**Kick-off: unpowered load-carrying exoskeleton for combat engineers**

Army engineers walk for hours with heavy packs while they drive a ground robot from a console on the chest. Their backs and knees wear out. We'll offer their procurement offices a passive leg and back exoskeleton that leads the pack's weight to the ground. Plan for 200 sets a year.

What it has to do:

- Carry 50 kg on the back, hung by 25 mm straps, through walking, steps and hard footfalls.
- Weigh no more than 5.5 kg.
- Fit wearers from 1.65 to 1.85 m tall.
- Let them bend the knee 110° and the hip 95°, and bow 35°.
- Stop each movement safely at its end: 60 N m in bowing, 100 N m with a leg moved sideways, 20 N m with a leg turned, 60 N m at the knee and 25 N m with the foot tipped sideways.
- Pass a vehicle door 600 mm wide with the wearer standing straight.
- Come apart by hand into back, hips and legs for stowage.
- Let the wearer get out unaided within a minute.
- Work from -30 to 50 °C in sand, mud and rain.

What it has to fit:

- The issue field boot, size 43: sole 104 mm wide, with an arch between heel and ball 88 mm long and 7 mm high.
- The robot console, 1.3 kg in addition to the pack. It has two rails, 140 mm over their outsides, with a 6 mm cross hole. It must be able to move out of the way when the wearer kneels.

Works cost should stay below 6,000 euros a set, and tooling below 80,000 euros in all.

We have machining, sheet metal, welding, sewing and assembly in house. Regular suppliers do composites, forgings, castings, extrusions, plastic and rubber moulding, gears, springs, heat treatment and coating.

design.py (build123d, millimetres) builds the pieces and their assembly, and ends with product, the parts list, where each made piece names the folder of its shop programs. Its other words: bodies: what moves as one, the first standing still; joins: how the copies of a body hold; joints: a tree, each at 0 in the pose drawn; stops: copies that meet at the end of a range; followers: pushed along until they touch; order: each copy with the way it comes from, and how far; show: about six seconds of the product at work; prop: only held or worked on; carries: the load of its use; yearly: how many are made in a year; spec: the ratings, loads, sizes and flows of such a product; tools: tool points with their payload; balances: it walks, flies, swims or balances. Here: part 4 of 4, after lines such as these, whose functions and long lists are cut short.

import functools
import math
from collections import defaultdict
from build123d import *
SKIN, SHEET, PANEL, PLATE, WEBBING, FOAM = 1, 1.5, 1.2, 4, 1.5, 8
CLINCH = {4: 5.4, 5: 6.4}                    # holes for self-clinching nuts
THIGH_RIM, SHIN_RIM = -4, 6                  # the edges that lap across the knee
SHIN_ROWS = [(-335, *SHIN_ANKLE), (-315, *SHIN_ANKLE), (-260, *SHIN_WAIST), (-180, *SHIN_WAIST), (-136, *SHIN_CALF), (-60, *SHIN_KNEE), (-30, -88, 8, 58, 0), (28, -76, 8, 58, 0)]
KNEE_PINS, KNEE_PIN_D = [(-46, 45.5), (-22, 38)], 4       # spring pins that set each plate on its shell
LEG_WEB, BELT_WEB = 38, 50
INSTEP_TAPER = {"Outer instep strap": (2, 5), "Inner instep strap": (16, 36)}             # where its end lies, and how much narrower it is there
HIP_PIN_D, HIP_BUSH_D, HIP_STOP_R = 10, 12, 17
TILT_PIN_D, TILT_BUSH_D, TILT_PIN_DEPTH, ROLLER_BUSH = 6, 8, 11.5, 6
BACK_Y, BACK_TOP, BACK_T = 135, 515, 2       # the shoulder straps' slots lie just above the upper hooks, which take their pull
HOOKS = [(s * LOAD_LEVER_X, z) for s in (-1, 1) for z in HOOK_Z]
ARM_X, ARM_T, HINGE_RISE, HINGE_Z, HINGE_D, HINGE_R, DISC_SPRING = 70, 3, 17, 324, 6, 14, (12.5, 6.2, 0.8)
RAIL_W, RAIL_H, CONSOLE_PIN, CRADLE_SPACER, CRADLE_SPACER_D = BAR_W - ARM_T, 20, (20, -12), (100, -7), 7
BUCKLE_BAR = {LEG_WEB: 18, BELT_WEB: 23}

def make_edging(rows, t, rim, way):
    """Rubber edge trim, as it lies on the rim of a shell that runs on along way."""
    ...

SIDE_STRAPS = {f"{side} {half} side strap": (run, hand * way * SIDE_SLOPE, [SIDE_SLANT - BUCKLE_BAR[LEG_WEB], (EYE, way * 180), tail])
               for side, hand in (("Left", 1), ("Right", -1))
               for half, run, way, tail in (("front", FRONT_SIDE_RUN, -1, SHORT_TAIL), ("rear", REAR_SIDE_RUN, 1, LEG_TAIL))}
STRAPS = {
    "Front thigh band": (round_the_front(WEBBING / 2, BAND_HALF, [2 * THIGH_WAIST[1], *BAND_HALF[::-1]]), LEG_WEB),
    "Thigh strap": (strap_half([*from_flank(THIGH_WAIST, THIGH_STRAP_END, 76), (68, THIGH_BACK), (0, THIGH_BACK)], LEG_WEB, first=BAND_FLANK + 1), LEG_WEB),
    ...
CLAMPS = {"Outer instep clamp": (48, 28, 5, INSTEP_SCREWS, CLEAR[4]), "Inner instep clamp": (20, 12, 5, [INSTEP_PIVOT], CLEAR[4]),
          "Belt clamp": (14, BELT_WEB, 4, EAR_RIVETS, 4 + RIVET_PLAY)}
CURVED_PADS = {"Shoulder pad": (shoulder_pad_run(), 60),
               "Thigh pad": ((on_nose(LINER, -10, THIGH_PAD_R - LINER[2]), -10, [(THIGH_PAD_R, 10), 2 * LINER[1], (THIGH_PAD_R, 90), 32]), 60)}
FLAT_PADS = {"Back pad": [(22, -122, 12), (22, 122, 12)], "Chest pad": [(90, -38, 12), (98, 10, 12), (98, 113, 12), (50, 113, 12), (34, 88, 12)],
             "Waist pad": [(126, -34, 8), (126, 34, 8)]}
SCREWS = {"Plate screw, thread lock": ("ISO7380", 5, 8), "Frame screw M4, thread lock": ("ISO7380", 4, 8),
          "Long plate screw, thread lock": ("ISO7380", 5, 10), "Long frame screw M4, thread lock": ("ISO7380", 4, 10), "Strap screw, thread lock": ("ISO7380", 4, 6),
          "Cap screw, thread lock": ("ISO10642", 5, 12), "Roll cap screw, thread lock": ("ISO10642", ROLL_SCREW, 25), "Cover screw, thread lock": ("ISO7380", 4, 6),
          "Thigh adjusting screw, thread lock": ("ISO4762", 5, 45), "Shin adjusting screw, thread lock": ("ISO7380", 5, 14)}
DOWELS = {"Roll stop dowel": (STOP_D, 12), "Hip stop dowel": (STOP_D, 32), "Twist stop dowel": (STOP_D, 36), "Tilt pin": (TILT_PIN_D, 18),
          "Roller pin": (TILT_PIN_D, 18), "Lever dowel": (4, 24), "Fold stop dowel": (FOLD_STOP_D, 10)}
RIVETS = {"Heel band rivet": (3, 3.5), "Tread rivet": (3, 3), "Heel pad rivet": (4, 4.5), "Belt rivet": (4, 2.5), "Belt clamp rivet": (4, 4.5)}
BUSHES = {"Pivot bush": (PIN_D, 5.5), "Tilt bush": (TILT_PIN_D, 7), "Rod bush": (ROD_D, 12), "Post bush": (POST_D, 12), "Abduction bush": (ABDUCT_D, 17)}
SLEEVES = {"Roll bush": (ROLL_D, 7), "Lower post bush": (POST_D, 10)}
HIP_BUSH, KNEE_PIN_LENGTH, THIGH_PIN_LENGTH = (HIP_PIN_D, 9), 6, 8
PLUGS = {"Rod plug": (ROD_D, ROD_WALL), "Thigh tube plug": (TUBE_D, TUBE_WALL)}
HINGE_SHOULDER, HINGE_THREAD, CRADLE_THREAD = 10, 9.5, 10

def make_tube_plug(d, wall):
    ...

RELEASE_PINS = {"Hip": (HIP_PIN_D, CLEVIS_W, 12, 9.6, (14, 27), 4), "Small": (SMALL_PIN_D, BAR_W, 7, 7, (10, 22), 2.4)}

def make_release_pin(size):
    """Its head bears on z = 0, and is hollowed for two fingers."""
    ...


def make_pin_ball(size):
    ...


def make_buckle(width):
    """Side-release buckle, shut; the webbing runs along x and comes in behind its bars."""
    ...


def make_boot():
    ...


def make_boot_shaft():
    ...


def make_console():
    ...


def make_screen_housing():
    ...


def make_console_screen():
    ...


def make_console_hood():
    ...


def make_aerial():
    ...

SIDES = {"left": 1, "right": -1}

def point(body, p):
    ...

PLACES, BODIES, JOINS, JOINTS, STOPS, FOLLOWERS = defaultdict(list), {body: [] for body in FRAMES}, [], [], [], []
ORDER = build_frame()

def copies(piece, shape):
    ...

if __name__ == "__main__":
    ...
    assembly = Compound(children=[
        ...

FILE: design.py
        *copies("Shin edging", make_edging(SHIN_ROWS, SHEET, SHIN_RIM, -1)),  # Shin edging
        *copies("Rod plug", make_tube_plug(*PLUGS["Rod plug"])),  # Rod plug
        *copies("Thigh tube plug", make_tube_plug(*PLUGS["Thigh tube plug"])),  # Thigh tube plug
        *copies("Hip release pin", make_release_pin("Hip")),  # Hip release pin
        *copies("Hip pin ball", make_pin_ball("Hip")),  # Hip pin ball
        *copies("Small release pin", make_release_pin("Small")),  # Small release pin
        *copies("Small pin ball", make_pin_ball("Small")),  # Small pin ball
        *copies("Buckle 38", make_buckle(LEG_WEB)),  # Buckle 38
        *copies("Buckle 50", make_buckle(BELT_WEB)),  # Buckle 50
        *copies("Boot", make_boot()),  # Boot
        *copies("Boot shaft", make_boot_shaft()),  # Boot shaft
        *copies("Console", make_console()),  # Console
        *copies("Console screen housing", make_screen_housing()),  # Console screen housing
        *copies("Console screen", make_console_screen()),  # Console screen
        *copies("Console hood", make_console_hood()),  # Console hood
        *copies("Console aerial", make_aerial()),  # Console aerial
    ])

AL7075, AL6061, AL5052, STAINLESS = "aluminium 7075-T6", "aluminium 6061-T6", "aluminium 5052-H32", "stainless steel 303"
ACETAL, RUBBER, BRONZE = "acetal (POM)", "rubber CR", "phosphor bronze"
BEARING_POLYMER = "PA6-GF30"                 # the bush maker's own grade, with fibre and solid lubricant
OLIVE, HARD_OLIVE, DARK, BRIGHT = "#484c38 paint", "#484c38 anodised", "#26282a anodised", "aluminium"
STRAP, OLIVE_WEB, OLIVE_CLOTH, PAD = "#202320 fabric", "#3a4030 fabric", "#484c38 fabric", "#2a2c2a foam"
DARK_STRAPS = ("Thigh", "Outer", "Inner", "Shin")
CONSOLE_UNIT = "robot control console with screen, sun hood and aerials"


def made(name, material, finish):
    return {name: {"folder": name.lower().replace(" ", "_"), "material": material, "finish": finish}}


HINGE_THREADS = [{"male": True, "d": 5, "pitch": 0.8, "from": [0, 0, -HINGE_SHOULDER], "to": [0, 0, -HINGE_SHOULDER - HINGE_THREAD]}]
CRADLE_THREADS = [{"male": False, "d": 4, "pitch": 0.7, "from": [0, 0, s * ARM_X], "to": [0, 0, s * (ARM_X - CRADLE_THREAD)]} for s in (1, -1)]
STOP_TORQUES = {"hip abduction": 100, "thigh twist": 20, "knee": 60, "ankle roll": 25}      # N m that the stops bear

LEG_AXES, STAND = ("hip abduction", "hip flexion", "thigh twist", "knee", "ankle roll", "ankle flexion"), (0, 0, 0, 0, 0, 0)
SWING, STRIKE, PUSH, TOES_IN = (-2, 44, 0, 66, -2, 24), (-2, 30, 0, 8, -2, -14), (-2, -12, 0, 12, -2, 25), (0, 0, -22, 0, 0, 0)
GAIT = [(SWING, STAND, 3, 0, 0.6), (STRIKE, PUSH, 5, 0, 0.5), (STAND, SWING, 3, 0, 0.6), (PUSH, STRIKE, 5, 0, 0.5), ((0, 84, 0, 100, 0, 22), STAND, 8, 0, 0.8),
        (STAND, STAND, 0, 0, 0.6), (STAND, (18, 8, 0, 12, 6, 6), 0, 0, 0.7), (TOES_IN, TOES_IN, 0, 0, 0.7), (STAND, STAND, 26, 45, 0.8), (STAND, STAND, 0, 0, 0.6)]

product = {
    "name": "Passive load-carrying leg and back exoskeleton",
    "yearly": 200,
    "pieces": {
        **made("Pelvic plate", AL7075, DARK),
        **made("Rear pelvic plate", AL7075, DARK),
        **made("Abduction cap", AL6061, BRIGHT),
        **made("Abduction pin", AL7075, DARK),
        **made("Tilt lug", AL7075, DARK),
        **made("Track cover", AL7075, DARK),
        **made("Cross tube", AL6061, DARK),
        **made("Pelvic spacer", AL7075, DARK),
        **made("Pelvic shell", AL7075, OLIVE),
        **made("Belly support", AL7075, OLIVE),
        **made("Rocker", AL7075, DARK),
        **made("Carriage", AL7075, DARK),
        **made("Track roller", STAINLESS, STAINLESS),
        **made("Load lever", AL7075, DARK),
        **made("Backrest", AL7075, OLIVE),
        **made("Load hook", AL6061, DARK),
        **made("Hinge lug", AL7075, DARK),
        **made("Friction washer", ACETAL, "black plastic"),
        **made("Chest support", AL7075, OLIVE),
        **made("Console arm", AL7075, DARK),
        **made("Hip lever", AL7075, DARK),
        **made("Hip post", AL7075, DARK),
        **made("Post washer", ACETAL, "black plastic"),
        **made("Hip socket", AL7075, DARK),
        **made("Elastic bush", "TPU", "black rubber"),
        **made("Thigh tube", AL7075, DARK),
        **made("Thigh bracket", AL7075, OLIVE),
        **made("Left thigh shell", AL6061, OLIVE),
        **made("Right thigh shell", AL6061, OLIVE),
        **made("Left thigh liner", AL6061, OLIVE),
        **made("Right thigh liner", AL6061, OLIVE),
        **made("Left shin shell", AL6061, OLIVE),
        **made("Right shin shell", AL6061, OLIVE),
        **made("Upper knee plate", AL7075, OLIVE),
        **made("Lower knee plate", AL7075, OLIVE),
        **made("Pivot pin", STAINLESS, STAINLESS),
        **made("Ankle pin", STAINLESS, STAINLESS),
        **made("Stop stud", STAINLESS, STAINLESS),
        **made("Thrust washer", ACETAL, "black plastic"),
        **made("Roll washer", ACETAL, "black plastic"),
        **made("Roll thrust washer", ACETAL, "black plastic"),
        **made("Knee cap", AL7075, BRIGHT),
        **made("Roll cap", AL7075, HARD_OLIVE),
        **made("Small cap", AL6061, BRIGHT),
        **made("Strap anchor", AL5052, DARK),
        **made("Shin adjuster", AL7075, OLIVE),
        **made("Shin guard", "PC", "black plastic"),
        **made("Ankle fork", "aluminium A356", OLIVE),
        **made("Ankle plate", AL7075, DARK),
        **made("Stirrup", AL6061, DARK),
        **made("Tread", RUBBER, "black rubber"),
        **made("Heel band", AL5052, DARK),
        **made("Heel pad", RUBBER, "black rubber"),
        **{k: v for name in (*STRAPS, *SIDE_STRAPS) for k, v in made(name, "fabric", STRAP if name.split()[0] in DARK_STRAPS else OLIVE_WEB).items()},
        **{k: v for side in SIDES for name in INSTEP_TAPER for k, v in made(f"{side} {name}".capitalize(), "fabric", STRAP).items()},
        **made("Left thigh panel", "fabric", OLIVE_CLOTH),
        **made("Right thigh panel", "fabric", OLIVE_CLOTH),
        **{k: v for name in (*CURVED_PADS, *FLAT_PADS, "Belly pad", "Shin pad", "Groin pad") for k, v in made(name, "foam", PAD).items()},
        **{k: v for name in CLAMPS for k, v in made(name, AL7075, DARK).items()},
        **made("Carriage keeper", AL6061, DARK),
        **made("Shin doubler", AL6061, OLIVE),
        **{name: {"bought": f"{kind} M{d}x{length}", "finish": "stainless steel" if name.startswith(("Cap", "Strap")) else "#34362f zinc flake"}
           for name, (kind, d, length) in SCREWS.items()},
        **{name: {"bought": f"hardened dowel pin ISO 8734, {d} m6 x {length}", "material": "stainless steel 420"} for name, (d, length) in DOWELS.items()},
        **{name: {"bought": f"RIVET {d}x{grip}", "material": AL5052, "finish": OLIVE if name.startswith("Belt") else BRIGHT} for name, (d, grip) in RIVETS.items()},
        **{name: {"bought": f"{kind} dry polymer bush {d} x {d + 2} x {length}", "material": BEARING_POLYMER, "finish": "dark grey plastic"}
           for kind, sizes in (("flanged", BUSHES), ("plain", SLEEVES)) for name, (d, length) in sizes.items()},
        "Hip bush": {"bought": f"flanged bronze-backed PTFE bush {HIP_PIN_D} x {HIP_BUSH_D} x {HIP_BUSH[1]}", "material": BRONZE, "finish": BRONZE},
        "Roller bush": {"bought": f"bronze-backed PTFE bush {TILT_PIN_D} x {TILT_BUSH_D} x {ROLLER_BUSH}", "material": BRONZE, "finish": BRONZE},
        **{f"Clinch nut M{d}": {"bought": f"CLINCH M{d}", "material": STAINLESS} for d in CLINCH},
        **{f"Buckle {w}": {"bought": f"side-release buckle for {w} mm webbing", "material": ACETAL, "finish": "black plastic"} for w in BUCKLE_BAR},
        **{name: {"bought": f"ribbed end plug for tube {d} x {wall}", "material": "HDPE", "finish": "black plastic"} for name, (d, wall) in PLUGS.items()},
        "Ankle washer": {"bought": "polymer thrust washer 8 x 18 x 1", "material": BEARING_POLYMER, "finish": "dark grey plastic"},
        "Lock nut": {"bought": "ISO7040 M5", "finish": "stainless steel"},
        **{name: {"bought": f"coiled spring pin ISO 8750, {KNEE_PIN_D} x {length}", "material": "stainless spring steel 301"}
           for name, length in (("Knee spring pin", KNEE_PIN_LENGTH), ("Thigh spring pin", THIGH_PIN_LENGTH), ("Socket spring pin", KNEE_PIN_LENGTH))},
        "Hinge screw": {"bought": f"shoulder screw ISO 7379, {HINGE_D} x {HINGE_SHOULDER}, M5", "material": STAINLESS, "threads": HINGE_THREADS},
        "Disc spring": {"bought": "disc spring DIN 2093 A 12.5 x 6.2 x 0.7, 1.0 high when free", "material": "stainless spring steel 301"},
        "Cradle spacer": {"bought": f"round spacer {CRADLE_SPACER_D} x {2 * ARM_X}, M4 at both ends", "material": AL6061, "finish": DARK, "threads": CRADLE_THREADS},
        **{name: {"bought": f"U edge trim for {t} mm sheet, cut to length", "material": "rubber EPDM", "finish": "black rubber"}
           for name, t in (("Thigh edging", SHEET), ("Shin edging", SHEET))},
        **{f"{size} {part}": {"bought": f"ball-lock pin {d} x {grip:.0f}", "material": STAINLESS, "finish": "stainless steel"}
           for size, (d, grip, *_) in RELEASE_PINS.items() for part in ("release pin", "pin ball")},
        **{name: {"bought": f"field {name.lower()}, size 43", "material": "leather", "finish": "#1c1c1e leather", "grams": grams, "prop": True}
           for name, grams in (("Boot", 620), ("Boot shaft", 80))},
        "Console": {"bought": CONSOLE_UNIT, "material": "ABS", "finish": "#3a3d40 plastic", "grams": 1000, "prop": True},
        "Console screen housing": {"bought": CONSOLE_UNIT, "material": "ABS", "finish": "#8fb060 paint", "grams": 300, "prop": True},
        "Console screen": {"bought": CONSOLE_UNIT, "material": "PC", "finish": "#22282c plastic", "prop": True},
        "Console hood": {"bought": CONSOLE_UNIT, "material": "ABS", "finish": "#24262a plastic", "prop": True},
        "Console aerial": {"bought": CONSOLE_UNIT, "material": "ABS", "finish": "#3c4038 plastic", "prop": True},
    },
    "bodies": BODIES,
    "joins": JOINS,
    "joints": JOINTS,
    "stops": STOPS,
    "followers": FOLLOWERS,
    "order": ORDER,
    # There are no drives, supply, boards or cables. It is the wearer who walks and balances
    "balances": True,
    "tools": [{"on": "Load hook-4", "at": point("back", (HOOKS[3][0] + 17, BACK_Y + 19, HOOKS[3][1])), "payload_kg": 50}],      # shared by the four hooks
    "carries": [{"on": [f"Load hook-{k + 1}" for k in range(len(HOOKS))], "newtons": 490}],
    "spec": {"grams": 5500, "use": "outdoor", "celsius": [-30, 50],
             "loads": [{"joint": "back tilt", "newton_metres": 60},
                       *({"joint": f"{side} {name}", "newton_metres": torque} for side in SIDES for name, torque in STOP_TORQUES.items())]},
    "show": [{"move": {f"{side} {name}": v for side, leg in zip(SIDES, legs) for name, v in zip(LEG_AXES, leg)} | {"back tilt": tilt, "console fold": fold},
              "seconds": seconds} for *legs, tilt, fold, seconds in GAIT],
}
